**Kick-off: battery spraying drone, 30 litres**

Spray contractors and larger farms are asking our dealers for an aircraft that treats wet, steep or small fields where a tractor does damage. We will build an agricultural spraying drone: a battery-powered multirotor with a 30 litre tank. Plan for 300 a year. It is a mid-priced professional tool. Cost matters, but a grounded aircraft in the spray season costs the customer more.

What it must do:

- Carry 30 kg of liquid and empty the tank within one flight of 0.13 hours.
- Run on 51.8 V packs, which our chargers already serve.
- Lift at least 1.5 times its full weight, for gusts and quick stops.
- Come down under control with a full tank if any one rotor or any one battery drops out.
- Weigh no more than 45 kg with batteries and an empty tank, so that two people can lift it.
- Fold by hand, without tools, to no more than 1.6 m in length and width for a farm trailer. Motor wiring stays connected.
- Stand no higher than 750 mm, to go under the trailer's shelf.
- Keep everything except its landing gear at least 120 mm above the ground, for stubble.
- Survive a landing at 1 m/s with a full tank.

It works outdoors in rain, dust and its own spray. Fertiliser and herbicide will reach every outside surface, and electronics must stay dry. Farms stock standard spray tips with a 15 mm flange under a quarter-turn cap, so it must take those.

It needs obstacle sensing to front and rear, a height sensor over the crop, a pilot's camera and satellite positioning.

Processes, materials and suppliers are open. Please come back with a layout, the loads behind it, and an honest list of what still needs testing.

---

**What has to be lifted**

I estimate 37 kg with batteries and an empty tank, so 67 kg at take-off. Wire, hose and screws always grow, so I size the lift for 71 kg, or 697 N.

The rotor count follows from the failure case. With six rotors, balancing lift, pitch, roll and yaw after one stops leaves four carrying everything: 697/4 = 174 N each. With eight of alternating spin, the seven left can share it so that none gives more than about 123 N. In normal hover each gives 87 N. Six larger rotors would also do, but each would have to give about 40 % more, with propellers some 900 mm across to fold away. I take eight.

Each has a 762 mm propeller of 305 mm pitch. I estimate 161 N at 4,500 rpm, so eight give 1,288 N, 1.85 times the weight. Neighbouring shafts stand 800 mm apart, which leaves a little over 30 mm between tips.

A direct-drive outrunner of 100 rpm/V gives 0.095 N m/A. Hover needs about 3.1 N m against 3.3 N m lasting, and peak thrust 5.8 N m against 6.5 N m. The hover margin is thin and rests on estimates: the windings' heat must be measured at full weight, and a larger motor chosen if they overheat. Peak speed also needs a well-charged pack: 4,500 rpm uses 45 of the 51.8 V before winding losses.

**Energy in two halves**

Averaged over a flight I expect 8.5 kW, so 0.13 h takes 1.1 kWh. Two 15 Ah packs hold 1.55 kWh. One 30 Ah pack would weigh much the same but fails the lost-battery case. If one pack drops out, the other must give about 192 A, or 13 C from a 20 C pack, through a 300 A fuse. The aircraft then lands at once.

Each pack feeds a power board with four motor outlets, and a fused link joins the boards.

**A tank that hangs through the frame**

The tank is 323 mm from floor to roof. Stood on the frame, its roof would be at 794 mm, over the limit before handles. Lowering the frame to suit would still leave all the liquid above the arms, and make the aircraft top-heavy on the ground. So the tank hangs through an opening in the frame, floor at 269 mm and handles at 638 mm, with a battery in each side of its waist.

The frame is two laser-cut 6061 plates, 3.04 mm thick and 56 mm apart, with channels and blocks between. Thin sheet walls and sealant close the space between them into one dry room for all boards.

The tank is rotomoulded HDPE with a 3 mm wall. At 300 a year, a blow mould is hard to justify. Rotomoulding holds about 1 %, some 4 mm on the length inside the frame, so I leave 6 mm at each end and 4 mm at each side, and slot the four hold-downs. The filler thread cannot accept that scatter, so it is turned separately and spin-welded on.

**Arms that fold with their wires in**

Unfolded, the aircraft spans about 2.7 m. Detachable arms would need motor plugs opened each time. Four hinges, one on each diagonal root, would be fewer, but each would hold two rotors: 2 × 161 N × 0.68 m = 220 N m. Instead each fixed root tube ends in a Y joint with two folding arms. A fold then carries 161 N × 0.536 m = 86 N m.

The root tubes are 50 × 1.5 mm 6061. At the frame block, 220 N m over a section modulus of 2,690 mm³ gives 82 MPa. The arms are 40 × 1.5 mm carbon tubes, and at the knuckle's mouth 78 N m over 1,683 mm³ gives 46 MPa.

At each fold an extruded aluminium knuckle turns between two plates on an 8 mm stainless pin. The plates' middles are 59 mm apart, so each takes 1.46 kN. A plain hinge would rattle, so a hand screw draws a cone into a seat in the upper plate. A sprung lever hooks the arm as well, in case someone forgets the screw.

Of two facing arms, one folds 95° and the other 71°, so they lie side by side. The motor leads run inside the tubes with a loose spiral of slack, gripped by rubber seals on both sides of the fold.

**Pods**

With 2,400 pods a year, die casting pays. The A380 motor base holds stator and bearings; the shell below clamps the arm with it and cools the speed controller. Draft, even walls and cored spars follow from that process. Ten ports in the spinning bell draw air up through both.

The shaft runs in two 6901 bearings, 20 mm between centres. In fast forward flight I estimate a rocking moment of up to 14 N m, so 700 N on each bearing. That is acceptable for short spells. At a rating of about 2.4 kN, nine in ten bearings would last 200 hours even if that load never eased, so they are replaced every 200 hours of flight.

The blades are moulded in PA6-GF30 and pivot on 8 mm pins, so they fold back along the arms.

**Getting the liquid out**

30 litres in 0.13 h is 3.8 L/min. Two diaphragm pumps, each rated 8 L/min, share it, one for the front nozzles and one for the rear. Four drops hang under the rotors furthest out to the sides, where the downwash carries the spray, each with two bought nozzles that take the 15 mm tips. A boom under the body would have been one more thing to fold. Pumps and flow meters sit on a tray under the body, and 8 mm hoses run in clips beneath the arms.

**Landing gear**

Two loops of 25 × 1.5 mm 6061 tube are bent soft and then aged, because the bends need the ductility and the landing needs the strength. At 1 m/s and 71 kg they absorb ½ × 71 × 1² = 36 J.

**Building and servicing it**

The bottom plate comes first, with root blocks, tubes and Y joints. Then come walls, legs, pump tray and boards. Arms are built on the bench with their pods and pinned on. Side rails, wiring and the top plate close the frame; the tank, drops, propellers and batteries follow. An arm comes off by its pin and fold screw once its leads are unplugged inside the frame, which must then be sealed again; on four arms the spray hose must be pulled off too. Changing motor bearings is slow work: with the pod's shell off, the speed controller must be unsoldered from the phase leads and prised off its glue to reach the shaft screw, and the bearings need heat to free them from their retaining compound. Either job grounds the aircraft in the season, so the arm leads need plugs outside the dry room, and the controller needs phase plugs and screws.

**Check against the brief**

- 30 litres: I estimate 30.7 litres of room, but 1 % on each length is 3 % of volume, so the smallest tanks hold 29.8; missed. The tank must be drawn larger, then checked with water.
- 0.13 h flight: uses 71 % of the stored energy on paper; to be flown.
- Emptying in one flight: pump ratings allow it; to be tested with the chosen tips.
- 51.8 V packs: 14 cells of 3.7 V, met; charging not shown: they block current into them until armed, so their maker must show how our chargers can switch them on.
- 1.5 times weight: 1.85 calculated; to be tested on a thrust stand.
- Loss of a rotor or battery: 123 N needed of 161 N, and 192 A of 300 A; both to be tested, including whether the fuses last through the landing. A fuse that blows here brings the aircraft down, so none carries more than three quarters of its rating. Losing a rotor puts about 40 A on a motor fuse, and losing a battery about 96 A on the link fuse and 192 A on the pack's, which asks for at least 54, 128 and 256 A; they are 60, 150 and 300 A. In a landing of 20 s no lead warms by more than 15 K, and the plugs take 60, 120 and 250 A for that long. The power boards miss this so far: their copper and fuse holders must still be laid out for the larger fuses.
- 45 kg: 37 kg estimated; to be weighed.
- Folding: about 1.40 m square, within the 1.6 m allowed, by hand, wires connected; met.
- 750 mm height: 638 mm; met.
- 120 mm clearance: about 150 mm under the spray tips with the arms spread, met; only about 122 mm with them folded, not shown: the skids' foam gives under load, so the drops' stems must be shortened.
- 1 m/s landing: to be drop-tested.
- Dry electronics: to be hose-tested.
- Fertiliser and herbicide: not shown; blades, lenses, coatings and the windings, which cooling air reaches, need soak tests.
- 15 mm tips: the flange sits in the cap's 19 mm bore, over an 11 mm hole; met.
- Sensors and camera: two obstacle radars, a radar altimeter, a camera and two satellite receivers fitted; met.
- Cost: not costed; quotes for 300 a year are needed.

There are three weak spots, and I accept none. The avionics hatch lies under the tank's tail, so the tank must come out to reach it; the hatch must move clear, unless you tell me that the lost time is acceptable. The blades shake each arm twice a turn, 112 Hz in hover, and I expect the arms' own frequencies nearby, so the first aircraft needs a vibration run. An arm could break in flight, so those frequencies must stay out of the whole range that hover passes through as the tank empties, from 112 Hz down to 112 × √(37/71) = 81 Hz, even if it costs weight. That need is missed: the tubes' stiffness in bending and twist has still to be worked out, together with fold, root tube and pod. And pulling both battery plugs is the only hard isolation. That means reaching in among the propellers, so the remote has a separate stop that opens both packs' own switches first. It sits under a cover and works only once the ordinary motor stop has been given, so it can't by itself bring down an aircraft in flight.

The model that follows doesn't yet have the arm tubes or the power board layout that this needs, nor the changes to tank, stems, hatch and servicing. It can't be released until all are settled.

design.py (build123d, millimetres) builds the pieces and their assembly, and ends with product, the parts list, where each made piece names the folder of its shop programs. Its other words: bodies: what moves as one, the first standing still; joins: how the copies of a body hold; joints: a tree, each at 0 in the pose drawn; stops: copies that meet at the end of a range; springs: their two ends; order: each copy with the way it comes from, and how far; show: about six seconds of the product at work; carries: the load of its use; yearly: how many are made in a year; spec: the ratings, loads, sizes and flows of such a product; drives: what moves each axis; tools: tool points with their payload; balances: it walks, flies, swims or balances; harnesses: wires and cables with their ends, holds and runs, cut to length. Part 1 of 4:

FILE: design.py
"""Eight-rotor crop sprayer with a 30 litre tank. The nose points to -Y; the skids stand on z = 0."""

from functools import cache
from math import atan2, cos, degrees, hypot, pi, radians, sin, sqrt, tan

from build123d import *


CUT = Mode.SUBTRACT
BOTH = (1, -1)
CLEAR = {3: 3.4, 4: 4.5, 5: 5.5}  # clearance holes, ISO 273 medium
PILOT = 2.3  # for 2.9 mm tapping screws
CLINCH_HOLE, STANDOFF_HOLE = 6.4, 4.2
PLATE = 3.04  # frame plates, Y plates and blade straps
BOND = 0.1  # on the diameter of glued seats
TUBE_BOND = 0.35  # likewise round drawn and wrapped tubes, which may be 0.25 over size

# Rotor ring: four root tubes on the diagonals, each with two folding arms
MOTOR_OUT, MOTOR_SIDE = 970, 400
CORNERS = (-45, 45, 135, 225)
DIHEDRAL = 2
ROOT_Z, ROOT_R = 440, 255  # middle of a root block
FORK_R = MOTOR_SIDE * sqrt(2)  # where the axes of two arms cross
ARM = MOTOR_OUT - MOTOR_SIDE
BLADE_HEADINGS = (51, 63, -70, 18, 60, -12, 0, -12)
DROP_ARMS = (1, 2, 5, 6)
LAMPS = {"Red lens": (0, 1), "Clear lens": (2, 3, 4, 5), "Green lens": (6, 7)}

# Centre frame
BAY = 56  # between the plates
FLOOR_Z, ROOF_Z = ROOT_Z - BAY / 2, ROOT_Z + BAY / 2
UNDER_Z, TOP_Z = FLOOR_Z - PLATE, ROOF_Z + PLATE
SKIN = BAY / 2 + PLATE  # from a tube's axis to the outside of a plate
FRAME_X, FRAME_Y, FRAME_CORNER = 224, 236, 405
TAIL_X, TAIL_Y = 150, 346
RAIL_FLANGE, RAIL_WALL, RAIL_LIP = 16, 2, 4
RAIL_SCREWS = (-130, 0, 130)
BEAM_LENGTH, BEAM_SCREWS = 200, (-88, -30, 30, 88)
BLOCK_WIDTH, BLOCK_SCREW_Y, BLOCK_SCREW_END = 60, 24, 8
SEAM = 0.15  # filled with PU sealant: plates, rails, blocks and walls close one dry room for all boards
BLOCK_FLANK = (BLOCK_WIDTH / 2 + SEAM) * sqrt(2)  # x and y differ by this where a wall meets a root block
RAIL_LENGTH = 2 * (FRAME_X - BLOCK_FLANK)
WELL_X, WELL_Y, WELL_HIP = 115, 217, 95  # the opening for the tank
ROOT_BLOCK_LENGTH, Y_BLOCK_LENGTH = 60, 50
ROOT_D, ROOT_WALL, ROOT_LENGTH = 50, 1.5, 338

# Y joint and fold; places are from the crossing of the arms, x along an arm
Y_BLOCK_END = -2
Y_BLOCK_X = Y_BLOCK_END - Y_BLOCK_LENGTH / 2
SEAT_D = 10  # M10 x 1 for aerials and masts
ARM_D, ARM_WALL, ARM_START, ARM_END = 40, 1.5, 30, 520
KNUCKLE_D, KNUCKLE_START, KNUCKLE_END = 47, 26, 84
HINGE, HINGE_D, BUSH_D, BUSH_FLANGE = (34, 31), 8, 10, 1
LUG_WIDTH, LUG_HEIGHT, LUG_THICK = 16, 53.6, 10
ARM_SCREW, ARM_SCREW_HOLE = (56, 24.5), 5.1  # clocks the tube in its knuckle, and holds it behind the bond
FOLD_SCREW_R, FOLD_SCREW_D, FOLD_SLOT, FOLD_SEAT, FOLD_SCREW_FREE = 30, 6, 6.6, 11, 1080  # three turns lift its cone off the seat
FOLD_SCREW = (HINGE[0] + FOLD_SCREW_R, HINGE[1])
FOLD_NUT_D, KNOB_D, KNOB_Z = 9, 26, (4, 9)
STOP_POST, LEVER_POST, CATCH = (20, -20), (35, -35), (66, -30)
CATCH_LUG_Z, CATCH_LUG_WIDTH = (9, 21), 14
DOWEL_D, DOWEL_LENGTH = 6, 18
POST_D, POST_JOURNAL, POST_SHOULDER, POST_HOLE = 12, 8, 21.3, 5.1
LEVER_THICK, LEVER_LIFT = 6.35, 22
SPRING_WIRE, SPRING_COIL, SPRING_TURNS, SPRING_PITCH = 2.2, 8, 9, 2.25  # 8 N at the tip of a shut lever, 11 N lifted
SPRING_LEG, SPRING_HOOK, SPRING_BEND, SPRING_SPREAD = 25, 27, 4.5, 2.6
FOLD, SECOND_FOLD = 95, 71  # of two facing arms, the one folded second lies outside the first

# Pod and motor; the origin is where the rotor's axis meets the arm's
POD_D, POD_WALL, POD_DRAFT = 90, 2.5, 2
POD_BOTTOM, POD_GAP, DECK_TOP = -23, 0.4, 10
NECK_X, NECK_HALF = ARM_END - ARM, 27
SADDLE_X, SADDLE_D, EAR_HALF, EAR_THICK = -92, 45, 33, 4
CLAMP_SCREWS = [(x, side * 27.5) for x in (-60, -83) for side in BOTH]
STATOR_D, STATOR_SEAT, STATOR_Z, STATOR_HEIGHT, STATOR_SLOTS = 81, 30, 15, 20, 36
COLUMN_D, COLUMN_TOP, COLUMN_LIP = 33, 36, 20
SHAFT_D, BEARING_D, BEARING_WIDTH, BEARING_RING = 12, 24, 6, 15.8  # bearing 6901
BEARING_Z, BEARING_SEAT = (8, 28), BEARING_D - 0.01
BELL_BOTTOM, BELL_TOP, BELL_BORE, MAGNET_BORE, MAGNETS = 11, 43, 87.6, 82, 40
PILOT_D = 16
PHASE_X, PHASE_Z, ESC_Z, ESC_TOP = 27, 3.5, -15, 2.5  # the phase leads are potted to 4 below the deck
PEG_X, PEG_D = -71, 6  # a peg in each half of the clamp stands in the tube, and sets the rotor upright
SHELL_VENTS = [(26, y, 20, 4) for y in (-7.5, 0, 7.5)] + [(0, side * y, length, 4) for side in BOTH for y, length in ((22.5, 38), (34, 26))]
DECK_VENTS = [(0, 29, 30, 14), (0, -29, 30, 14), (-29, 0, 14, 22), (PHASE_X, 0, 9, 17)]  # x, y, length, width; the last passes the leads
RIB_Y, RIB_END, SPAR_Y = (17, 20), 40, (12.5, 26)  # inner and outer faces
SPAR = [(NECK_X + 1, 17.5), (-30, SPAR_Y[0]), (-RIB_Y[1], SPAR_Y[0]), (-RIB_Y[1], 0), (RIB_END, 0), (RIB_END, RIB_Y[1]), (-7, RIB_Y[1]),
        (-36, SPAR_Y[1]), (NECK_X + 1, SPAR_Y[1])]  # wide from the saddle to the column, a rib beyond it
SPAR_CORE, SPAR_CORE_WIDTH, SPAR_FILLET = ((-42, 20.5), (-15, 15.5)), 3, 5
SPAR_HEEL = (-42, -31)  # the heel rises from the parting to the controller's top
SADDLE_BLEND, COLUMN_BLEND, BELL_ROOM = 5, 3.5, 1.3
BELL_PORTS, PORT_Z, PORT_CUTTER, PORT_DEPTH = 10, (36.8, 39.8), 40, 4.5
LAMP_X, LENS = -35, (26, 46, 12)

# Propeller, 30 x 12 inch: 89 N and 3.2 N m at 3,350 rpm, 161 N and 5.8 N m at 4,500 rpm
PROP_D, PROP_PITCH, PIVOT_X = 762, 305, 37
HUB_BASE, HUB_HALF, HUB_D, HUB_CIRCLE = 6, 12, 40, 31
HUB_POST_X, HUB_POST_WIDTH = 20, 8
BLADE_ROOT, BLADE_WASHER = 8, 1.2
BLADE_WEB, BLADE_EYE, BLADE_RIM = 5.8, 13.2, 3  # the root is cored from both faces against sinks
PIVOT_D, PIVOT_HEAD, PIVOT_SINK = 8, (10, 1.2), (10.5, 1.3)
DISC_D, DISC_BORE, DISC_THICK, DISC_GAP, DISC_SQUEEZE = 18, 8.2, 0.5, 0.8, 0.2
STRAP_Z = BELL_TOP + HUB_BASE + BLADE_ROOT + 2 * BLADE_WASHER + DISC_GAP
BLADE_Z = STRAP_Z - DISC_GAP - BLADE_WASHER - BLADE_ROOT / 2
HUB_SCREWS = [(i * HUB_CIRCLE / sqrt(8), j * HUB_CIRCLE / sqrt(8)) for i in BOTH for j in BOTH]
POST_REACH = PIVOT_X - HUB_POST_X - HUB_POST_WIDTH / 2
BLADE_FOLD = 180 - 2 * degrees(atan2(HUB_HALF, POST_REACH))
BLADE_ROWS = [  # from the pivot: leading edge, trailing edge, thickness, land at the edges, rise, share of the pitch
    (14, HUB_HALF, -HUB_HALF, BLADE_ROOT, BLADE_ROOT, 0, 0), (34, 14, -17, 5.8, 4.2, 0, 0.3), (60, 20, -31, 5.5, 1.6, -0.5, 0.7),
    (90, 25, -42, 5.2, 1, -0.5, 1), (125, 26, -44, 5, 1, 1, 1), (165, 25, -42, 4.6, 1, 3, 1), (205, 23, -39, 4.1, 1, 5, 1),
    (245, 20, -35, 3.6, 1, 7.5, 1), (285, 17, -30, 3.1, 1, 10, 1), (320, 12, -24, 2.4, 1, 12.5, 1), (PROP_D / 2 - PIVOT_X, 2, -19, 1.6, 1, 14, 1)]

# Nozzle drops, from the pod's origin
MOUNT_FLANGE_D, MOUNT_FLANGE_Z, MOUNT_SPIGOT = 38, -34, 22
STUD_D, STUD_LENGTH = 6, 16
STEM_D, STEM_WALL = 18, 1
FORK_Z, FORK_SAG, FORK_HALF, FORK_WIDTH, FORK_DEPTH, FORK_WALL = -187, 39, 95, 22, 14, 2.5
FORK_CROWN, FORK_SEAT, FORK_SOCKET = 22, 83, 24
TEE_Y, TEE_Z, TEE_REACH, TEE_SCREW_X = 19, 7, 19, 17
HOSE_D, ROOT_CLIP_X, ARM_CLIP_X = 8, -173, 318
NOZZLE_NECK, NOZZLE_LENGTH, NOZZLE_CAP = 8, 58, 22

# Landing gear
SKID_X, SLEEVE_D, SLEEVE_LENGTH, SLEEVE_START = 310, 48, 190, 62
LEG_D, LEG_WALL, LEG_BEND = 25, 1.5, 75
SLEEVE_BORE = LEG_D - 1.5
FLANGE_THICK, DRAIN = 6.35, 2.5
SPLAY, RAKE, SKID_HALF = 23.5, 35.5, 446
LEG_RISE = (UNDER_Z - FLANGE_THICK - SLEEVE_D / 2) / cos(radians(SPLAY))  # in the plane of a loop
LEG_SHORT = 14  # the tube ends this far from its flange
SOCKET_D, SOCKET_BORE, SOCKET_LENGTH, SOCKET_BOLT = 30, 25.4, 70, 48  # the bore takes a coated tube at its largest, 25.22
LEAN = degrees(atan2(sqrt(1 - (cos(radians(SPLAY)) * cos(radians(RAKE))) ** 2), cos(radians(SPLAY)) * cos(radians(RAKE))))
FLANGE_SCREWS = [(2, 26), (2, -26), (-31, 0)]
BRACE_Z, BRACE_D, BAR_D, BRACE_WALL, BRACE_END = 252, 18, 16, 1.5, 8
CRUSH_D, CRUSH_BORE = 8, 5.3  # sleeves that take the bolts' clamping through the thin tubes
BRACE_RISE = (BRACE_Z - SLEEVE_D / 2) / cos(radians(SPLAY))
CLAMP_WIDTH, CLAMP_WALL, CLAMP_BOLT, CLAMP_BACK_BOLT = 34, 4, 29, -21
SLIT, PINCH_LUG, PINCH_Z = 1, 6, 7.5
CLAMP_RISE = BRACE_RISE + CLAMP_BOLT * sin(radians(RAKE))
BRACE_HALF = SKID_HALF - CLAMP_RISE * tan(radians(RAKE)) - CLAMP_BOLT * cos(radians(RAKE))
BRACE_X = SKID_X - BRACE_RISE * sin(radians(SPLAY))
BAR_YS = (65, -65, 200)  # the last cross bar carries the pumps
BAR_CLAMP_WIDTH, BAR_CLAMP_WALL, BAR_CLAMP_BOLT, TRAY_BOLT_X, TRAY_WASHER = 27, 3, 21, 85, 1.2
BAR_CLAMP_BACK_BOLT = -16
LEG_CLAMP = (LEG_D, BRACE_D, CLAMP_WALL, CLAMP_BOLT, CLAMP_BACK_BOLT, CLAMP_WIDTH)
BAR_CLAMP = (BRACE_D, BAR_D, BAR_CLAMP_WALL, BAR_CLAMP_BOLT, BAR_CLAMP_BACK_BOLT, BAR_CLAMP_WIDTH)
RADAR_CLAMP_RISE = 310

# Belly tray and what it carries
TRAY_THICK, TRAY_BEND, TRAY_HALF, TRAY_END, TRAY_LIP, TRAY_LIP_START = 1.52, 2, 100, 345, 13, -195
TRAY_Z = BRACE_Z - BAR_D / 2  # its upper face
TAB_X, TAB_TOP, TAB_GAP = (47, 92), 292, 3  # two tabs guard the front edge of the tank
PUMP_X, PUMP_Y, PUMP_AXIS, PUMP_PORT, PUMP_PORT_Z = 50, 222, 27, 17, -14
PUMP_SCREWS = [(side * 28, y) for side in BOTH for y in (66, 110)]
METER_X, METER_Y, METER_HALF, METER_AXIS, METER_SCREW = 73, 135, 22, 10, 12
TRAY_WINDOWS = [(0, 0, 150, 96), (-15, -150, 110, 90), (-15, 150, 110, 100), (METER_X, 93, 22, 32), (METER_X, -93, 22, 32),
                (PUMP_X, 243, 58, 42), (-PUMP_X, 243, 58, 42)]  # x, y, width, length

# Tank
TANK_WALL, TANK_EDGE, TANK_BLEND = 3, 9, 3
TANK_ROOM = (4, 6)  # to the frame, across and along: a rotomoulding holds 1 %, and its walls bulge
TANK_FLOOR, TANK_X, TANK_Y, TANK_ROOF = 269, WELL_X - TANK_ROOM[0], WELL_Y - TANK_ROOM[1], 592
WAIST_X, WAIST_Y, HIP_X, HIP_Y, LEDGE_Z = 68, 89, WELL_HIP - TANK_ROOM[0], 172, 322
CHIN_Y, CHIN_Z = FRAME_Y + TANK_ROOM[1], 397
FOREHEAD, PANEL_TOP, PANEL_BOTTOM = (60, -190, 582), (68, -320, 510), (95, -300, CHIN_Z)
CHEEK_TOP, CHEEK_LOW, TEMPLE, BROW, CROWN = (173, -243, 530), (169, -250, 431), (168, -238, 547), (78, -302, 550), (105, -215, 574)
HANDLE_HALF, HANDLE_Y, HANDLE_TOP, HANDLE_BAR = 18, (84, 196), 638, 24
NECK_AT, NECK_TILT, NECK_D, NECK_HEIGHT, NECK_BORE, NECK_PITCH = (0, -259, 562), 14, 78, 48, 66, 3
NECK_RING, NECK_SPIGOT = 19, 3  # the threaded ring that is spin-welded on
AIRWAY_WIDTH, AIRWAY_TOP, AIRWAY_Y = 16, 590, (-245, -183)  # a hollow rib from neck to handle vents the roof as the tank fills
OUTLET_D, OUTLET_Z, OUTLET_BORE = 40, 246, 24
LEVEL_Y, LEVEL_D, LEVEL_Z, LEVEL_BORE, LEVEL_ROD = 125, 32, 251, 20, 330
NOSE_INSERTS = [(30, 85), (30, 46.5), (63, 65.5), (67, 21.5)]  # across and up the ribbed face
INSERT_D, INSERT_LENGTH, INSERT_FLANGE, INSERT_POCKET = 7, 9, 1, 10  # blind pockets, 1 deeper than the inserts
CHIN_DRAIN, WALL_DRAIN, DRAIN_BORE = (22, -270, CHIN_Z), (22, -TANK_Y, 335), 14  # a hose between them empties the chin
HOLD_Y, HOLD_Z, HOLD_SCREW_X, HOLD_WIDTH = 190, 385, 131, 20  # four angles hold the tank down on its pads
HOLD_SLOT, HOLD_WASHER = (9, 6), 1.6
CAP_D, CAP_HEIGHT, CAP_WALL, CAP_FLUTES, GASKET = 94, 20, 3, 18, 2.4
GASKET_SQUEEZE = 0.8
TANK_PAD, TANK_PAD_AT = (30, 56, 8), (135, 132)

# Batteries and their cradles
BATTERY_X, BATTERY_HALF, BATTERY_Z, BATTERY_TOP = (71, 151), 85, 328, 556  # width and depth
KEY_X, KEY, KEY_PLAY, BARB = 128, (12, 4), 0.25, 2.6  # tongues of the frame plates run in grooves of the pack
KEY_FLARE = (4, 12)  # the mouths of the grooves
CUSHION, CUSHION_X, CUSHION_SQUEEZE = (20, 56, 5), 116, 1.5  # lifts the pack (49 N) against its catch with 80 N
BATTERY_PLUG_X, PLUG_HEIGHT = 124, 14
CRADLE_THICK, CRADLE_BEND, CRADLE_X, CRADLE_HALF, CRADLE_SHELF, CRADLE_FLANGE = 2.28, 3, 154, 80, 100, 180
CRADLE_SCREWS = [(171, y) for y in (-68, 0, 68)]
CRADLE_SLOTS, CRADLE_SLOT_PITCH, CRADLE_SLOT = 7, 20, (48, 12)
GUIDE_X, GUIDE_HALF, GUIDE_HEIGHT = (176, 198, 223), 141, 40
GUIDE_WALL, GUIDE_RUNNERS, GUIDE_ARM = 2, (-62, 62), 100
GUIDE_SCREWS = [(167, y) for y in (-74, 0, 74)] + [(141, y) for y in (-94, 94)]
LEAD_WAY_X, LEAD_SLOT = 193, 22  # the battery lead passes the guide and a gland in the top plate
GLAND_D, GLAND_FLATS, GLAND_HEIGHT, GLAND_THREAD = 25, 29, 26, 9

# Electronics, all
BOARD = 1.6
POWER_BOARD, POWER_BOARD_X, POWER_BOARD_Z = (60, 140), 187, UNDER_Z + 10
POWER_BOARD_HOLES = [(i * 25 - (i > 0) * 9, j * 29) for i in BOTH for j in BOTH]
DECK, DECK_Y, DECK_HEIGHT, DECK_BOSS = (256, 66), 295, 5, 4
DECK_SCREWS = [(i * 112, j * 24) for i in BOTH for j in BOTH]
HATCH, HATCH_Y, LID, LID_Y = (256, 76), 284, (282, 96), 283
LID_SCREWS = [(i * x, y) for x, y in ((45, 240), (135, 248), (135, 318), (45, 326.5)) for i in BOTH]
LID_GASKET, LID_SQUEEZE = 2, 0.6
LID_Z = TOP_Z + LID_GASKET - LID_SQUEEZE
TIE_POST, TIE_POST_D, TIE_POST_HEIGHT = (166, 116), 7.1, 25  # the motor leads are tied to it, ahead of their plugs
TIE_BAR_Y, TIE_BAR_Z, TIE_BAR, TIE_PIERS = 248, 418, (108, 4, 5), (-52, -20, 20, 52)
BELLY_LANES, TIE_Z = (44, -44, -12, 0, 12, 28), 424  # a tie post for each cable from the belly
HUB_BOARD = (124, 62)
HUB_BOARD_HOLES = [(i * 57, j * 26) for i in BOTH for j in BOTH]
MODULE_X, MODULE, DAMPER = 106, (42, 38, 16), 3
RADIO, RADIO_Z = (50, 22, 9), 451
HUB_BOARD_Z = FLOOR_Z + DECK_HEIGHT + DECK_BOSS
COVER_THICK, COVER_BEND, COVER_X, COVER_Y, COVER_WING = 1.21, 1.5, TAIL_X - 5, TAIL_Y, 49
COVER_TAB, COVER_TAB_Y, COVER_GROMMET = 14, 280, (118, 12)
WIRE_HOLES, WIRE_PITCH = [(-2, 6.5), (-21, 5.2)], 18  # x and size of the pairs that take the battery lead and the link
BELLY_SLOT_Y, BELLY_SLOT = 245.9, (108, 12)
NOSE_GROMMET, GROMMET_D = (136, -211), 10
CABLE_D, PUMP_CABLE_D, MOTOR_LEAD_D = 3.4, 4, 10
LEAD_D, LEAD_PITCH, LEAD_BREAKOUT = 8.5, 9.6, 46  # the sleeve ends over the gland, whose insert seals round each wire
GLAND_WAYS = {"plus": (-LEAD_PITCH / 2, 0, LEAD_D), "minus": (LEAD_PITCH / 2, 0, LEAD_D), "can": (0, -6.5, CABLE_D)}  # x, y, bore

# Sensors
RADAR, RADAR_FLANGE = (130, 68, 16), 4
RADAR_Y, RADAR_Z, BRACKET_DROP = -308, 331, 15
RADAR_SCREWS = [(i * 59, j * 20) for i in BOTH for j in BOTH]
BRACKET_THICK, BRACKET_BEND, BRACKET_HALF = PLATE, 4, 48
BRACKET_TIE = (40, -248)  # a cable tie passes here and round the edge
BRACKET_Z = UNDER_Z - BRACKET_DROP - BRACKET_THICK  # its underside
CAMERA, CAMERA_Y, CAMERA_SCREWS = 19, -296, [(-5, 5), (5, 5)]
CAMERA_Z = BRACKET_Z - CAMERA / 2
MAST_D, MAST_HEIGHT, RECEIVER_D = 28, 24, 62


# ---------------------------------------------------------------- features used throughout

def turned(profile, mode=Mode.ADD, on=Plane.XY):
    """Revolves (radius, height) points about the normal of a plane."""
    with BuildSketch(Plane(on.origin, on.x_dir, -on.y_dir)) as half:
        Polygon(*profile, align=None)
    revolve(half.sketch, Axis(on.origin, on.z_dir), mode=mode)


def slab(xs, ys, zs, mode=Mode.ADD, radius=0):
    """A block between two x, two y and two z, with its upright edges rounded."""
    with BuildSketch(Plane.XY.offset(min(zs))) as plan:
        with Locations((sum(xs) / 2, sum(ys) / 2)):
            Rectangle(abs(xs[1] - xs[0]), abs(ys[1] - ys[0]))
        if radius:
            fillet(plan.vertices(), radius)
    extrude(plan.sketch, abs(zs[1] - zs[0]), mode=mode)


def rod(start, end, d, mode=Mode.ADD):
    way = Vector(end) - Vector(start)
    with BuildSketch(Plane(start, z_dir=way)) as round_end:
        Circle(d / 2)
    extrude(round_end.sketch, way.length, mode=mode)


def posts(spots, d, z0, z1, mode=Mode.ADD):
    with BuildSketch(Plane.XY.offset(z0)) as plan:
        with Locations(*spots):
            Circle(d / 2)
    extrude(plan.sketch, z1 - z0, mode=mode)


def holes(spots, d, z0, z1):
    posts(spots, d, z0, z1, CUT)


def drafted(outline, z0, z1, angle, mode=Mode.ADD):
    """Lofts outline(inset) from z0 to z1, where the draft has drawn it in."""
    loft([Pos(0, 0, z0) * outline(0), Pos(0, 0, z1) * outline(abs(z1 - z0) * tan(radians(angle)))], ruled=True, mode=mode)


def pad(x, y, length, width, radius):
    """A rounded rectangle, as an outline for drafted()."""
    def outline(inset):
        with BuildSketch() as plan:
            with Locations((x, y)):
                RectangleRounded(length - 2 * inset, width - 2 * inset, radius - inset)
        return plan.sketch
    return outline


def both_sides(points):
    """Completes an outline that is given for +x."""
    return points + [(-x, y) for x, y in reversed(points) if x]


def span(half):
    return -half, half


def polar(radius, angle):
    return radius * cos(radians(angle)), radius * sin(radians(angle))


def sleeve(outside, bore, length):
    with BuildPart() as piece:
        with BuildSketch():
            Circle(outside / 2)
            Circle(bore / 2, mode=CUT)
        extrude(amount=length)
    return piece.part


# ---------------------------------------------------------------- where things sit

FLIP = Rot(180, 0, 0)
SIDES = [Rot(0, 0, 0), Rot(0, 0, 180)]  # the left bay is the right one turned round
ROOTS = [Rot(0, 0, angle) * Pos(ROOT_R, 0, ROOT_Z) for angle in CORNERS]
YOKES = [root * Rot(0, -DIHEDRAL, 0) * Pos(FORK_R - ROOT_R, 0, 0) for root in ROOTS]
ARMS = [yoke * Rot(0, 0, turn) for yoke in YOKES for turn in (-45, 45)]
KNUCKLES = [arm if i % 2 else arm * FLIP for i, arm in enumerate(ARMS)]  # one knuckle serves both hands
FOLD_CLAMPS = [arm * Pos(FOLD_SCREW[0], FOLD_SCREW[1] * (1 if i % 2 else -1)) for i, arm in enumerate(ARMS)]
PODS = [arm * Pos(ARM, 0, 0) for arm in ARMS]
ROTOR_TURNS = [heading - CORNERS[i // 2] - (45 if i % 2 else -45) for i, heading in enumerate(BLADE_HEADINGS)]
ROTORS = [pod * Rot(0, 0, turn) for pod, turn in zip(PODS, ROTOR_TURNS)]
PIVOTS = [half * Pos(PIVOT_X, 0, BLADE_Z) for half in SIDES]
DROPS = [PODS[i] * SIDES[i > 3] for i in DROP_ARMS]
NOZZLES = [drop * half * Pos(FORK_HALF, 0, FORK_Z - FORK_SAG) for drop in DROPS for half in SIDES]
LOOPS = [side * Plane((SKID_X, 0, SLEEVE_D / 2), (0, 1, 0), (cos(radians(SPLAY)), 0, sin(radians(SPLAY)))).location for side in SIDES]


def point(place, x=0, y=0, z=0):
    return (place * Pos(x, y, z)).position


def way(place, x=0, y=0, z=0):
    return point(place, x, y, z) - place.position


def on_leg(end, rise):
    """In a skid loop: z up the leg, x toward the other leg."""
    up = Vector(-end * sin(radians(RAKE)), cos(radians(RAKE)), 0)
    return Plane((end * (SKID_HALF - rise * tan(radians(RAKE))), rise, 0), (-end * up.Y, end * up.X, 0), up).location


def socket_on_leg(end):
    """In a skid loop: at the flange, z up the leg, y level and along the cross bolt."""
    top = on_leg(end, LEG_RISE)
    level = way(top, z=1).cross(Vector(0, cos(radians(SPLAY)), sin(radians(SPLAY))))
    return Plane(top.position, level.cross(way(top, z=1)), way(top, z=1)).location


SOCKETS = [loop * socket_on_leg(end) for loop in LOOPS for end in BOTH]
FLANGES = [Plane(s.position, (-way(s, z=1).X, -way(s, z=1).Y, 0), (0, 0, 1)).location for s in SOCKETS]
LEG_CLAMPS = [loop * on_leg(end, CLAMP_RISE) for loop in LOOPS for end in BOTH] + [LOOPS[0] * on_leg(1, RADAR_CLAMP_RISE) * Rot(0, 0, 180)]
BAR_CLAMPS = [side * Plane((BRACE_X, hand * y, BRACE_Z), (-1, 0, 0), (0, 1, 0)).location for side, hand in zip(SIDES, BOTH) for y in BAR_YS]
HEIGHT_RADAR = Pos(point(LEG_CLAMPS[4], CLAMP_BOLT))
PUMPS = [Pos(side * PUMP_X, PUMP_Y, TRAY_Z) for side in BOTH]
METERS = [Pos(METER_X, end * METER_Y, TRAY_Z) * SIDES[end < 0] for end in (-1, 1)]
NECK = Pos(*NECK_AT) * Rot(NECK_TILT, 0, 0) * Pos(0, 0, NECK_HEIGHT)  # at its mouth
PANEL = Plane((0, *PANEL_BOTTOM[1:]), (1, 0, 0), (0, PANEL_BOTTOM[2] - PANEL_TOP[2], PANEL_TOP[1] - PANEL_BOTTOM[1]))
HOLD_DOWNS = [side * Pos(0, y) for side in SIDES for y in span(HOLD_Y)]
TANK_INSERTS = ([PANEL.location * Pos(side * x, y, 0) for x, y in NOSE_INSERTS for side in BOTH]
                + [place * Pos(TANK_X, 0, HOLD_Z) * Rot(0, 90, 0) for place in HOLD_DOWNS])
RADARS = [Pos(0, RADAR_Y, RADAR_Z) * Rot(90, 0, 0), SIDES[1] * Pos(0, -TAIL_Y, ROOT_Z) * Rot(90, 0, 0) * SIDES[1]]
CAP = NECK * Pos(0, 0, GASKET - GASKET_SQUEEZE)
ROOT_CLIPS = [yoke * Pos(ROOT_CLIP_X, 0, 0) for yoke in YOKES]
ARM_CLIPS = [ARMS[i] * Pos(ARM_CLIP_X, 0, 0) for i in DROP_ARMS]
POWER_BOARDS = [side * Pos(POWER_BOARD_X, 0, POWER_BOARD_Z) for side in SIDES]
RADIOS = [side * Plane((FRAME_X - RAIL_WALL, 0, RADIO_Z), (0, 1, 0), (-1, 0, 0)).location for side in SIDES]
BAR_ENDS = [(i * (BRACE_X - BAR_CLAMP_BOLT), y) for i in BOTH for y in BAR_YS]


# ---------------------------------------------------------------- centre frame

def block_screws(length):
    return [(i * (length / 2 - BLOCK_SCREW_END), j * BLOCK_SCREW_Y) for i in BOTH for j in BOTH]


def spots(places, pattern):
    """Where a pattern of holes falls in the plan, for each of the places."""
    return [(point(place, *p).X, point(place, *p).Y) for place in places for p in pattern]


RAIL_SPOTS = spots(SIDES, [(FRAME_X - RAIL_FLANGE / 2 - 1, y) for y in RAIL_SCREWS] + [(x, FRAME_Y - RAIL_FLANGE / 2) for x in BEAM_SCREWS])
RAIL_SPOTS += [(x, COVER_Y - COVER_THICK - RAIL_FLANGE / 2 - 1) for x in BEAM_SCREWS]
BRACKET_SPOTS = [(x, y) for x, y in RAIL_SPOTS if abs(x) < 50 and y < 0]  # these two also carry the radar bracket


def frame_plan():
    """What both frame plates share: outline, the well for tank and batteries, and screw holes."""
    with BuildSketch() as well:
        side = [(WELL_X, WELL_Y), (WELL_X, HIP_Y), (WELL_HIP, BATTERY_HALF + 1), (BATTERY_X[1] + 1, BATTERY_HALF + 1)]
        Polygon(*both_sides([(x, -y) for x, y in side] + side[::-1]), align=None)
        fillet([v for v in well.vertices() if abs(v.Y) > TANK_Y], TANK_EDGE)
        fillet([v for v in well.vertices() if abs(v.Y) < HIP_Y - 1], 4)
        with GridLocations(2 * KEY_X, 2 * (BATTERY_HALF + 1), 2, 2):
            RectangleRounded(KEY[0], 2 * KEY[1], 1.5, mode=CUT)
    with BuildSketch() as plan:
        shoulder = FRAME_CORNER - FRAME_X
        Polygon(*both_sides([(FRAME_CORNER - FRAME_Y, -FRAME_Y), (FRAME_X, -shoulder), (FRAME_X, shoulder),
                             (TAIL_X, FRAME_CORNER - TAIL_X), (TAIL_X, TAIL_Y)]), align=None)
        fillet(plan.vertices(), 6)
        add(well.sketch, mode=CUT)
        for where, d in ((spots(ROOTS, block_screws(ROOT_BLOCK_LENGTH)), CLEAR[5]), (RAIL_SPOTS, CLEAR[4])):
            with Locations(*where):
                Circle(d / 2, mode=CUT)
        with Locations(*both_sides([(COVER_X - 0.1, COVER_TAB_Y)])):
            Rectangle(2.5, COVER_TAB + 0.5, mode=CUT)
    return plan.sketch


HOLD_SPOTS = spots(HOLD_DOWNS, [(HOLD_SCREW_X, 0)])
TIE_SPOTS = spots(SIDES, both_sides([TIE_POST]))
CLINCH_SPOTS = spots(FLANGES, FLANGE_SCREWS) + spots(SIDES, CRADLE_SCREWS) + HOLD_SPOTS
STANDOFF_SPOTS = spots([side * Pos(POWER_BOARD_X, 0) for side in SIDES], POWER_BOARD_HOLES)


def make_bottom_plate():
    with BuildPart() as piece:
        extrude(frame_plan(), PLATE)
        holes(CLINCH_SPOTS, CLINCH_HOLE, 0, PLATE)
        holes(STANDOFF_SPOTS, STANDOFF_HOLE, 0, PLATE)
        holes(TIE_SPOTS, TIE_POST_D, 0, PLATE)
        holes(spots([Pos(0, DECK_Y)], DECK_SCREWS), CLEAR[3], 0, PLATE)
        holes(both_sides([NOSE_GROMMET]), GROMMET_D, 0, PLATE)
        with BuildSketch():
            with Locations((0, BELLY_SLOT_Y)):
                SlotOverall(*BELLY_SLOT)
        extrude(amount=PLATE, mode=CUT)
    return piece.part


TOP_TAPS = spots(SIDES, GUIDE_SCREWS) + LID_SCREWS


def make_top_plate():
    with BuildPart() as piece:
        extrude(frame_plan(), PLATE)
        holes(TOP_TAPS, 3, 0, PLATE)
        holes(both_sides([(LEAD_WAY_X, 0)]), GLAND_D + 0.3, 0, PLATE)
        with BuildSketch():  # the hatch over the avionics
            with Locations((0, HATCH_Y)):
                RectangleRounded(*HATCH, 6)
        extrude(amount=PLATE, mode=CUT)
    return piece.part


def lid(thickness):
    with BuildPart() as piece:
        slab(span(LID[0] / 2), (LID_Y - LID[1] / 2, LID_Y + LID[1] / 2), (0, thickness), radius=6)
        holes(LID_SCREWS, CLEAR[3], 0, thickness)
    return piece.part


def make_hatch_cover():
    """Comes off once the tank is lifted out."""
    return lid(COVER_THICK)


def make_hatch_gasket():
    with BuildPart() as piece:
        add(lid(LID_GASKET))
        slab(span(HATCH[0] / 2), (HATCH_Y - HATCH[1] / 2, HATCH_Y + HATCH[1] / 2), (0, LID_GASKET), CUT, 6)
    return piece.part


BEAM_Y = FRAME_Y - RAIL_FLANGE - 1  # the back of a cross beam
WALL_X, WALL_Y, WALL_LAP = (WELL_X + 1, BATTERY_X[1] + BARB + 1.5), (BATTERY_HALF + 3, BEAM_Y - COVER_THICK / 2), 15
WALL_PATH = [(WALL_X[1], WALL_Y[0]), (WALL_X[0], WALL_Y[0]), (WALL_X[0], WALL_Y[1]), (BEAM_LENGTH / 2 - WALL_LAP, WALL_Y[1])]


def make_well_wall():
    """A bent strip that parts the dry room from tank and battery; its ends lap on the cross beams."""
    with BuildPart() as piece:
        with BuildLine() as path:
            FilletPolyline(*[(x, -y) for x, y in WALL_PATH[::-1]], *WALL_PATH, radius=COVER_BEND + COVER_THICK / 2)
        with BuildSketch(Plane(path.wire() @ 0, (0, 0, 1), path.wire() % 0)):
            Rectangle(BAY - 2 * SEAM, COVER_THICK)
        sweep(path=path.wire())
    return piece.part


def make_nose_wall():
    """Closes the dry room from the front beam to a root block."""
    start, end = BEAM_LENGTH / 2 + SEAM, BEAM_Y + RAIL_WALL - BLOCK_FLANK
    with BuildPart() as piece:
        slab((start, end), span(BAY / 2 - SEAM), span(COVER_THICK / 2))
        slab((start - WALL_LAP, start), span(BAY / 2 - RAIL_LIP - SEAM), span(COVER_THICK / 2))
    return piece.part


def channel(length, screws, screw_y):
    """A length of channel along X, its back on y = 0, tapped M4 in both flanges."""
    with BuildPart() as piece:
        slab(span(length / 2), (0, RAIL_FLANGE), span(BAY / 2))
        slab(span(length / 2), (RAIL_WALL, RAIL_FLANGE), span(BAY / 2 - RAIL_LIP), CUT)
        holes([(x, screw_y) for x in screws], 4, -BAY / 2, BAY / 2)
    return piece.part


RAIL_SCREW_Y = RAIL_FLANGE / 2 + 1


def make_side_rail():
    """Its mitred ends meet the root blocks."""
    with BuildPart() as piece:
        add(channel(RAIL_LENGTH, RAIL_SCREWS, RAIL_SCREW_Y))
        for end in BOTH:
            split(bisect_by=Plane((end * RAIL_LENGTH / 2, 0, 0), z_dir=(-end, -1, 0)))
    return piece.part


def make_cross_beam():
    return channel(BEAM_LENGTH, BEAM_SCREWS, RAIL_SCREW_Y)


def make_tail_beam():
    with BuildPart() as piece:
        add(make_cross_beam())
        for x, z in RADAR_SCREWS:
            rod((x, 0, z), (x, RAIL_WALL, z), STANDOFF_HOLE, CUT)
    return piece.part


BLOCK_CHAMFER, BLOCK_THREAD, BLOCK_DRILL = 0.4, 10.5, 12


def tapped(mouth, into, d, core, thread, drilled):
    """A blind tapped hole with the drill's point."""
    turned([(0, 0), (d / 2, 0), (d / 2, thread), (core / 2, thread), (core / 2, drilled), (0, drilled + 0.3 * core)], CUT, Plane(mouth, z_dir=into))


def tube_block(length, tilt):
    """The seat of a root tube between two plates."""
    with BuildPart() as piece:
        Box(length, BLOCK_WIDTH, BAY)
        chamfer(piece.edges().filter_by(Axis.X), BLOCK_CHAMFER)
        Cylinder((ROOT_D + TUBE_BOND) / 2, 2 * length, rotation=(0, 90 - tilt, 0), mode=CUT)
        for x, y in block_screws(length):
            for face in BOTH:
                tapped((x, y, face * BAY / 2), (0, 0, -face), 5, 4.2, BLOCK_THREAD, BLOCK_DRILL)
        rod((0, 0, 0), (0, BLOCK_WIDTH, 0), 5, CUT)  # the screw that pins the tube
    return piece.part


def make_root_block():
    return tube_block(ROOT_BLOCK_LENGTH, DIHEDRAL)


def make_y_block():
    with BuildPart() as piece:
        add(tube_block(Y_BLOCK_LENGTH, 0))
        holes([(0, 0)], SEAT_D + 1, -BAY, BAY)
    return piece.part


TUBE_PINS, TUBE_PIN_HOLE = (ROOT_R - FORK_R, Y_BLOCK_X), 5.2


def make_root_tube():
    with BuildPart() as piece:
        with BuildSketch(Plane.YZ.offset(Y_BLOCK_END)):
            Circle(ROOT_D / 2)
            Circle(ROOT_D / 2 - ROOT_WALL, mode=CUT)
        extrude(amount=-ROOT_LENGTH)
        for x in TUBE_PINS:
            rod((x, 0, 0), (x, ROOT_D, 0), TUBE_PIN_HOLE, CUT)
        holes([(Y_BLOCK_X, 0)], SEAT_D + 1, -ROOT_D, ROOT_D)
    return piece.part


def make_battery_cradle():
    """A Z of sheet: flange under the frame, slotted wall, shelf under the battery."""
    t, x = CRADLE_THICK, CRADLE_X
    with BuildPart() as piece:
        with BuildSketch(Plane.XZ) as section:
            Polygon((CRADLE_SHELF, BATTERY_Z - t), (x + t, BATTERY_Z - t), (x + t, UNDER_Z - t), (CRADLE_FLANGE, UNDER_Z - t),
                    (CRADLE_FLANGE, UNDER_Z), (x, UNDER_Z), (x, BATTERY_Z), (CRADLE_SHELF, BATTERY_Z), align=None)
            for corner, radius in (((x, BATTERY_Z), 0), ((x + t, UNDER_Z - t), 0), ((x + t, BATTERY_Z - t), t), ((x, UNDER_Z), t)):
                fillet(section.vertices().sort_by_distance(corner)[0], CRADLE_BEND + radius)
        extrude(amount=CRADLE_HALF, both=True)
        with BuildSketch(Plane.YZ.offset(x)):
            with Locations((0, (BATTERY_Z + UNDER_Z - t) / 2)), GridLocations(CRADLE_SLOT_PITCH, 0, CRADLE_SLOTS, 1):
                SlotOverall(*CRADLE_SLOT, rotation=90)
        extrude(amount=t, mode=CUT)
        holes(CRADLE_SCREWS, CLEAR[5], UNDER_Z - t, UNDER_Z)
    return piece.part


def guide_body(wall):
    """The outside of a battery guide, or with wall the room inside it."""
    inner, ridge, outer = GUIDE_X
    with BuildPart() as body:
        drafted(pad((inner + outer) / 2, 0, outer - inner - 2 * wall, 2 * (GUIDE_HALF - wall), 4 - wall), 0, GUIDE_HEIGHT - wall, 1.5)
        split(bisect_by=Plane((ridge, 0, GUIDE_HEIGHT), z_dir=(6 - GUIDE_HEIGHT, 0, ridge - outer)).offset(wall))
        fillet([e for e in body.edges().filter_by(Axis.Y) if e.center().Z > 30 and e.center().X > inner + 8], 4 - wall)
    return body.part


def guide_horn():
    """Stands over a tongue of the top plate; its taper finds the pack's groove from 8 mm aside and 4 mm fore or aft."""
    tip, back, top = BATTERY_HALF - KEY[1] + 0.6, BATTERY_HALF + 1.8, GUIDE_HEIGHT - 4
    with BuildPart() as horn:
        for z, width, front in ((0, KEY[0], tip), (top / 3, KEY[0] - 0.3, tip + 0.15), (top, 3, BATTERY_HALF + 0.1)):
            with BuildSketch(Plane.XY.offset(z)):
                with Locations((KEY_X, front)):
                    Rectangle(width, back - z * tan(radians(0.7)) - front, align=(Align.CENTER, Align.MIN))
        loft(ruled=True)
        start, end = KEY_X - KEY[0], GUIDE_X[0] - 4
        drafted(pad((start + end) / 2, (BATTERY_HALF + 1 + GUIDE_ARM) / 2, end - start, GUIDE_ARM - BATTERY_HALF - 1, 3), 0, GUIDE_WALL, 1.5)
        for x in span(KEY[0] / 3):
            drafted(pad(KEY_X + x, (back + GUIDE_ARM) / 2 - 1, 2, GUIDE_ARM - back, 0.8), 0, 2 * GUIDE_WALL, 1.5)
    return horn.part


def lead_way(grow, mode=Mode.ADD):
    r = LEAD_SLOT / 2 + grow
    turned([(0, GUIDE_HEIGHT / 2), (r + 0.6, GUIDE_HEIGHT / 2), (r, GUIDE_HEIGHT), (0, GUIDE_HEIGHT)], mode, Plane((LEAD_WAY_X - 1, 0, 0)))


def make_battery_guide():
    """The shoulder on the frame beside a battery: it leads the pack in and shields the gland of its lead."""
    inner, face = GUIDE_X[0] + GUIDE_WALL, BATTERY_X[1] + 1
    with BuildPart() as runner:
        drafted(pad((face + inner + 2) / 2, 0, inner + 2 - face, 2, 0.8), 0, GUIDE_HEIGHT - 4, 0.6)
        split(bisect_by=Plane((face, 0, 18), z_dir=(2, 0, -1)))
    with BuildPart() as piece:
        add(guide_horn())
        mirror(about=Plane.XZ)
        drafted(pad((face + inner + 8) / 2, 0, inner + 4 - face, 2 * GUIDE_ARM, 4), 0, GUIDE_WALL, 1.5)
        add(guide_body(0))
        with Locations(*[(0, y) for y in GUIDE_RUNNERS]):
            add(runner.part)
        add(guide_body(GUIDE_WALL), mode=CUT)
        lead_way(0, CUT)
        for y in GUIDE_RUNNERS:  # drains
            slab((GUIDE_X[1], FRAME_X), (y - 4, y + 4), (0, 1.5), CUT)
        holes(GUIDE_SCREWS, CLEAR[3], 0, GUIDE_WALL)
    return piece.part


def make_hold_down():
    """An angle from the tank's flank to the bottom plate; its slots take up the tank's shrinkage."""
    t, x, edge = CRADLE_THICK, TANK_X + INSERT_FLANGE, HOLD_WIDTH / 2
    with BuildPart() as piece:
        with BuildSketch(Plane.XZ) as section:
            Polygon((x, HOLD_Z - edge), (x + t, HOLD_Z - edge), (x + t, UNDER_Z - t), (HOLD_SCREW_X + edge, UNDER_Z - t),
                    (HOLD_SCREW_X + edge, UNDER_Z), (x, UNDER_Z), align=None)
            for corner, radius in (((x + t, UNDER_Z - t), 0), ((x, UNDER_Z), t)):
                fillet(section.vertices().sort_by_distance(corner)[0], CRADLE_BEND + radius)
        extrude(amount=edge, both=True)
        for face in (Plane((x, 0, HOLD_Z), (0, 1, 0), (1, 0, 0)), Plane((HOLD_SCREW_X, 0, UNDER_Z - t))):
            with BuildSketch(face):
                SlotOverall(*HOLD_SLOT)
            extrude(amount=t, mode=CUT)
    return piece.part


COVER_KNEE = FRAME_CORNER - TAIL_X + 2


def make_tail_cover():
    """A bent strip round the avionics bay; its tabs stand in slots of both plates."""
    t, wing = COVER_THICK, Vector(polar(COVER_WING, -45))
    knee = Vector(COVER_X, COVER_KNEE)
    outside = [tuple(knee + wing)[:2], (COVER_X, COVER_KNEE), (COVER_X, COVER_Y)]
    inside = [tuple(knee + wing + Vector(polar(t, -135)))[:2], (COVER_X - t, COVER_KNEE - t * tan(radians(22.5))), (COVER_X - t, COVER_Y - t)]
    with BuildPart() as piece:
        with BuildSketch() as plan:
            Polygon(*both_sides(outside), *both_sides(inside)[::-1], align=None)
            for corners, radius in (([outside[1], inside[2]], COVER_BEND), ([inside[1], outside[2]], COVER_BEND + t)):
                fillet([plan.vertices().sort_by_distance(corner)[0] for corner in both_sides(corners)], radius)
        extrude(amount=BAY / 2 - SEAM, both=True)
        for side in BOTH:
            slab((side * (COVER_X - t), side * COVER_X), (COVER_TAB_Y - COVER_TAB / 2, COVER_TAB_Y + COVER_TAB / 2), span(SKIN - 0.3))
        x, z = COVER_GROMMET
        rod((x, COVER_Y, z), (x, COVER_Y - t, z), GROMMET_D, CUT)
        for x, z in RADAR_SCREWS:
            rod((x, COVER_Y, z), (x, COVER_Y - t, z), CLEAR[3], CUT)
    return piece.part


def make_avionics_deck():
    """Ribbed tray for hub board, flight controller and power module, with posts that the belly cables are tied to."""
    y, z, (length, width, height) = TIE_BAR_Y - DECK_Y, TIE_BAR_Z - FLOOR_Z, TIE_BAR
    level = (z - height / 2, z + height / 2)
    with BuildPart() as piece:
        slab(span(DECK[0] / 2), span(DECK[1] / 2), (0, DECK_HEIGHT), radius=4)
        with BuildSketch(Plane.XY.offset(1.5)):
            with GridLocations(21.2, 21.4, 12, 3):
                RectangleRounded(19.6, 19.8, 2)
        extrude(amount=DECK_HEIGHT, mode=CUT)
        for x in span(MODULE_X):  # a closed seat with a rim for each unit
            for grow, zs, mode in ((2, (0, DECK_HEIGHT + 2), Mode.ADD), (0.4, (DECK_HEIGHT, DECK_HEIGHT + 2), CUT)):
                slab((x - MODULE[0] / 2 - grow, x + MODULE[0] / 2 + grow), span(MODULE[1] / 2 + grow), zs, mode, 3 + grow)
        slab(span(length / 2), (y, y + width), level)
        for x in BELLY_LANES:
            slab((x - 2, x + 2), (y, y + width), (z, TIE_Z + 3 - FLOOR_Z))
            slab((x - 4, x + 4), (y, y + width), (TIE_Z + 3 - FLOOR_Z, TIE_Z + 5 - FLOOR_Z))
        for x in TIE_PIERS:
            slab((x - 2, x + 2), (y, y + 10), level)
            slab((x - 2, x + 2), (y + 9, 1 - DECK[1] / 2), (0, level[1]))
        posts(HUB_BOARD_HOLES + DECK_SCREWS, 7, 0, DECK_HEIGHT + DECK_BOSS)
        holes(HUB_BOARD_HOLES + DECK_SCREWS, PILOT, 0, DECK_HEIGHT + DECK_BOSS)
    return piece.part


def bare_board(size, screws):
    with BuildPart() as piece:
        slab(span(size[0] / 2), span(size[1] / 2), (0, BOARD))
        holes(screws, 3.2, 0, BOARD)
    return piece.part


def make_power_board():
    with BuildPart() as piece:
        add(bare_board(POWER_BOARD, POWER_BOARD_HOLES))
        for x, d in WIRE_HOLES:
            holes([(x, y) for y in span(WIRE_PITCH / 2)], d, 0, BOARD)
    return piece.part


def make_hub_board():
    return bare_board(HUB_BOARD, HUB_BOARD_HOLES)


BRACKET_WINDOWS = [(0, 21), (-23, 14), (23, 14)]  # middle and width
BRACKET_WINDOW_Y, BRACKET_WINDOW_Z, BRACKET_BACK = -296, 367, -WELL_Y - 3
BRACKET_PLATE = (RADAR[0] - 2, RADAR[1] - 10)
BRACKET_HOLES = [(BRACKET_SPOTS, CLEAR[4]), (spots([Pos(0, CAMERA_Y)], CAMERA_SCREWS), CLEAR[3]), (both_sides([BRACKET_TIE]), 6),
                 ([CHIN_DRAIN[:2]], 26)]


def radar_seat():
    """The upright end of the radar bracket, about the radar's middle."""
    with BuildSketch() as seat:
        RectangleRounded(*BRACKET_PLATE, 5)
        Rectangle(2 * BRACKET_HALF - 22, BRACKET_Z - BRACKET_BEND - RADAR_Z, align=(Align.CENTER, Align.MIN))
        RectangleRounded(90, 32, 6, mode=CUT)
    return seat.sketch


def bracket_shelf():
    with BuildSketch() as shelf:
        with Locations((0, BRACKET_BACK)):
            RectangleRounded(2 * BRACKET_HALF, BRACKET_BACK - RADAR_Y - 9, 5, align=(Align.CENTER, Align.MAX))
            Rectangle(2 * BRACKET_HALF - 22, BRACKET_BACK - RADAR_Y - BRACKET_THICK - BRACKET_BEND, align=(Align.CENTER, Align.MAX))
        for where, d in BRACKET_HOLES:
            with Locations(*where):
                Circle(d / 2, mode=CUT)
    return shelf.sketch


def make_radar_bracket():
    """A bent sheet that hangs from the front beam, reaches under the tank's chin and carries radar and camera."""
    t, r = BRACKET_THICK, BRACKET_BEND
    with BuildPart() as piece:
        extrude(Pos(0, 0, BRACKET_Z) * bracket_shelf(), t)
        with BuildSketch(Plane.YZ):
            with Locations((RADAR_Y + t + r, BRACKET_Z - r)):
                Circle(r + t)
                Circle(r, mode=CUT)
                Rectangle(10, 10, align=(Align.MAX, Align.MIN), mode=Mode.INTERSECT)
        extrude(amount=BRACKET_HALF - 11, both=True)
        extrude(RADARS[0] * radar_seat(), t, dir=(0, 1, 0))
        for x, width in BRACKET_WINDOWS:
            slab((x - width / 2, x + width / 2), (RADAR_Y, BRACKET_WINDOW_Y), (BRACKET_WINDOW_Z, BRACKET_Z + t), CUT)
        for x, z in RADAR_SCREWS:
            rod((x, RADAR_Y, RADAR_Z + z), (x, RADAR_Y + t, RADAR_Z + z), 3, CUT)
    return piece.part


HEIGHT_PLATE_Y, HEIGHT_SCREWS = 27, [(-10, 36), (14, 36)]

def make_height_radar_bracket():
    """A tongue for the leg clamp's ears, and an upright plate."""
    across = Vector(cos(radians(SPLAY)), 0, sin(radians(SPLAY)))
    with BuildPart() as piece:
        with BuildSketch(Plane((0, 0, 0), (0, 1, 0), across)):
            Circle(8)
            Rectangle(HEIGHT_PLATE_Y - 2, 16, align=(Align.MIN, Align.CENTER))
            Circle(CLEAR[5] / 2, mode=CUT)
        extrude(amount=BRACE_D / 2, both=True)
        with BuildSketch(Plane.XZ.offset(-HEIGHT_PLATE_Y)):
            with Locations((2, 16)):
                RectangleRounded(42, 58, 5)
            with Locations(*HEIGHT_SCREWS):
                Circle(CLEAR[4] / 2, mode=CUT)
        extrude(amount=4)
    return piece.part


# ---------------------------------------------------------------- Y joints and folds

HINGE_SPOTS = spots([Rot(0, 0, 45), FLIP * Rot(0, 0, 45)], [HINGE])
POST_SPOTS = spots([Rot(0, 0, 45)], [STOP_POST, LEVER_POST])
Y_SCREWS = spots([Pos(Y_BLOCK_X, 0)], block_screws(Y_BLOCK_LENGTH)) + POST_SPOTS


def y_plate(quadrants=()):
    """Each quadrant is the arc that a fold screw runs on."""
    (hinge_x, hinge_y), tail = HINGE_SPOTS[0], Y_BLOCK_END - Y_BLOCK_LENGTH + 10
    with BuildPart() as piece:
        with BuildSketch():
            Polygon((tail, 22), (tail, -22), (hinge_x, -hinge_y), POST_SPOTS[1], (hinge_x, hinge_y), align=None)
            offset(amount=11)
            for centre, start, swing in quadrants:
                with BuildLine(mode=Mode.PRIVATE) as track:
                    CenterArc(centre, FOLD_SCREW_R, start, swing)
                with BuildSketch():
                    with BuildLine():
                        add(track.edge())
                        Polyline(track.edge() @ 1, centre, track.edge() @ 0)
                    make_face()
                    offset(amount=10)
                SlotArc(track.edge(), FOLD_SLOT, mode=CUT)
        extrude(amount=PLATE)
        holes(Y_SCREWS[:-2], CLEAR[5], 0, PLATE)
        holes(POST_SPOTS, POST_HOLE, 0, PLATE)
        holes(HINGE_SPOTS, HINGE_D, 0, PLATE)
        holes([(Y_BLOCK_X, 0)], SEAT_D, 0, PLATE)
    return piece.part


QUADRANTS = [(HINGE_SPOTS[0], 45, FOLD), (HINGE_SPOTS[1], -45 - SECOND_FOLD, SECOND_FOLD)]
FOLD_SEATS = [spots([Pos(*centre)], [polar(FOLD_SCREW_R, start + turn)])[0] for centre, start, swing in QUADRANTS for turn in (0, swing)]


def make_y_plate():
    return y_plate()


def make_quadrant_plate():
    """The upper Y plate. A cone seat at each end of a slot locks the arm, spread and folded."""
    with BuildPart() as piece:
        add(y_plate(QUADRANTS))
        with Locations(*[(x, y, PLATE) for x, y in FOLD_SEATS]):
            CounterSinkHole(FOLD_SCREW_D / 2, FOLD_SEAT / 2, PLATE, 90)
    return piece.part


FOLD_SCREW_TIP, FOLD_SCREW_CONE, FOLD_SCREW_NECK = -15, (FOLD_SLOT - FOLD_SEAT) / 2 + 0.2, (4.7, 1.6)
FOLD_SCREW_PROFILE = [(0, FOLD_SCREW_TIP), (FOLD_SCREW_D / 2 - 0.7, FOLD_SCREW_TIP), (FOLD_SCREW_D / 2, FOLD_SCREW_TIP + 0.7),
                      (FOLD_SCREW_D / 2, FOLD_SCREW_CONE), (FOLD_SEAT / 2 + FOLD_SCREW_CONE, FOLD_SCREW_CONE), (FOLD_SEAT / 2 + 0.5, 0.5),
                      (FOLD_SEAT / 2 + 0.5, KNOB_Z[0]), (KNOB_D / 2 - 0.5, KNOB_Z[0]), (KNOB_D / 2, KNOB_Z[0] + 0.5),
                      (KNOB_D / 2, KNOB_Z[1] - 0.5), (KNOB_D / 2 - 0.5, KNOB_Z[1]), (0, KNOB_Z[1])]


def make_fold_screw():
    """Knurled. Finger tight (1 N m, 800 N) its cone clamps the arm to the quadrant plate without play, against 25 N m."""
    with BuildPart() as piece:
        turned(FOLD_SCREW_PROFILE)
        with Locations((0, 0, FOLD_SCREW_CONE - FOLD_SCREW_NECK[1])):
            add(sleeve(FOLD_SCREW_D, *FOLD_SCREW_NECK), mode=CUT)
    return piece.part


HEEL = (HINGE_SPOTS[0][1] - BLOCK_WIDTH / 2) / cos(radians(135 - FOLD))  # meets the Y block when the arm is folded
KNUCKLE_BLEND, LUG_END = 3.5, FOLD_SCREW[0] + LUG_WIDTH / 2


def knuckle_section(hinge_reach=0, catch=False):
    """Across the arm: the ring, with two hinge lugs out to hinge_reach past the pin, and the catch lug."""
    with BuildSketch() as section:
        Circle(KNUCKLE_D / 2)
        if hinge_reach:
            lug = [(ARM_SCREW[1], 6), (ARM_D / 2, LUG_HEIGHT / 2 - LUG_THICK - 3), (ARM_D / 2 + 2, LUG_HEIGHT / 2 - LUG_THICK),
                   (HINGE[1] + hinge_reach, LUG_HEIGHT / 2 - LUG_THICK), (HINGE[1] + hinge_reach, LUG_HEIGHT / 2),
                   (HINGE[1] - 9, LUG_HEIGHT / 2), (0, KNUCKLE_D / 2)]
            Polygon(*[(y, -z) for y, z in lug[::-1]], *lug, align=None)
        if catch:
            with Locations((CATCH[1] - 7, CATCH_LUG_Z[0])):
                Rectangle(30, CATCH_LUG_Z[1] - CATCH_LUG_Z[0], align=Align.MIN)
            fillet(section.vertices().sort_by_distance((-KNUCKLE_D / 2, CATCH_LUG_Z[0]))[0], KNUCKLE_BLEND)
    return section.sketch


def make_knuckle():
    """The moving half of a fold, cut from an extrusion."""
    with BuildPart() as piece:
        for start, end, section in ((KNUCKLE_START, KNUCKLE_END, knuckle_section()),
                                    (KNUCKLE_START, LUG_END, knuckle_section(LUG_WIDTH / 2)),
                                    (HINGE[0], KNUCKLE_START + LUG_WIDTH, knuckle_section(HEEL)),
                                    (CATCH[0] - CATCH_LUG_WIDTH / 2, CATCH[0] + CATCH_LUG_WIDTH / 2, knuckle_section(catch=True))):
            extrude(Plane.YZ.offset(start) * section, end - start, dir=(1, 0, 0))
        rod((KNUCKLE_START, 0, 0), (KNUCKLE_END, 0, 0), ARM_D - 2, CUT)
        rod((ARM_START, 0, 0), (KNUCKLE_END, 0, 0), ARM_D + TUBE_BOND, CUT)
        holes([HINGE], BUSH_D, -BAY, BAY)
        holes([FOLD_SCREW], FOLD_NUT_D, -BAY, BAY)
        rod((ARM_SCREW[0], 0, 0), (*ARM_SCREW, 0), 5, CUT)
        holes([CATCH], DOWEL_D - 0.02, 0, BAY)
    return piece.part


PIN_GRIP, PIN_GROOVE, PIN_TIP, PIN_HEAD = BAY + 2 * PLATE + 0.2, 0.9, 2.5, (13, 2.5)
PIN_GROOVE_D = 6  # DIN 6799 size 6
HINGE_PIN_PROFILE = [(0, PIN_HEAD[1]), (PIN_HEAD[0] / 2 - 0.5, PIN_HEAD[1]), (PIN_HEAD[0] / 2, PIN_HEAD[1] - 0.5), (PIN_HEAD[0] / 2, 0),
                     (HINGE_D / 2 - 0.02, 0),
                     (HINGE_D / 2 - 0.02, 0.6 - PIN_GRIP - PIN_GROOVE - PIN_TIP), (HINGE_D / 2 - 0.6, -PIN_GRIP - PIN_GROOVE - PIN_TIP),
                     (0, -PIN_GRIP - PIN_GROOVE - PIN_TIP)]


def make_hinge_pin():
    with BuildPart() as piece:
        turned(HINGE_PIN_PROFILE)
        with Locations((0, 0, -PIN_GRIP - PIN_GROOVE)):
            add(sleeve(HINGE_D, PIN_GROOVE_D, PIN_GROOVE), mode=CUT)
    return piece.part


POST_END = [(POST_D / 2, POST_SHOULDER), (POST_JOURNAL / 2, POST_SHOULDER), (POST_JOURNAL / 2, BAY / 2 - 0.3), (POST_JOURNAL / 2 - 0.3, BAY / 2),
            (0, BAY / 2)]


def make_post():
    """Ties the Y plates; one is the arms' open stop, the other the levers' pivot."""
    with BuildPart() as piece:
        turned([(r, -z) for r, z in reversed(POST_END)] + POST_END)
        for end in BOTH:
            tapped((0, 0, end * BAY / 2), (0, 0, -end), 5, 4.2, BLOCK_THREAD, BLOCK_DRILL)
    return piece.part
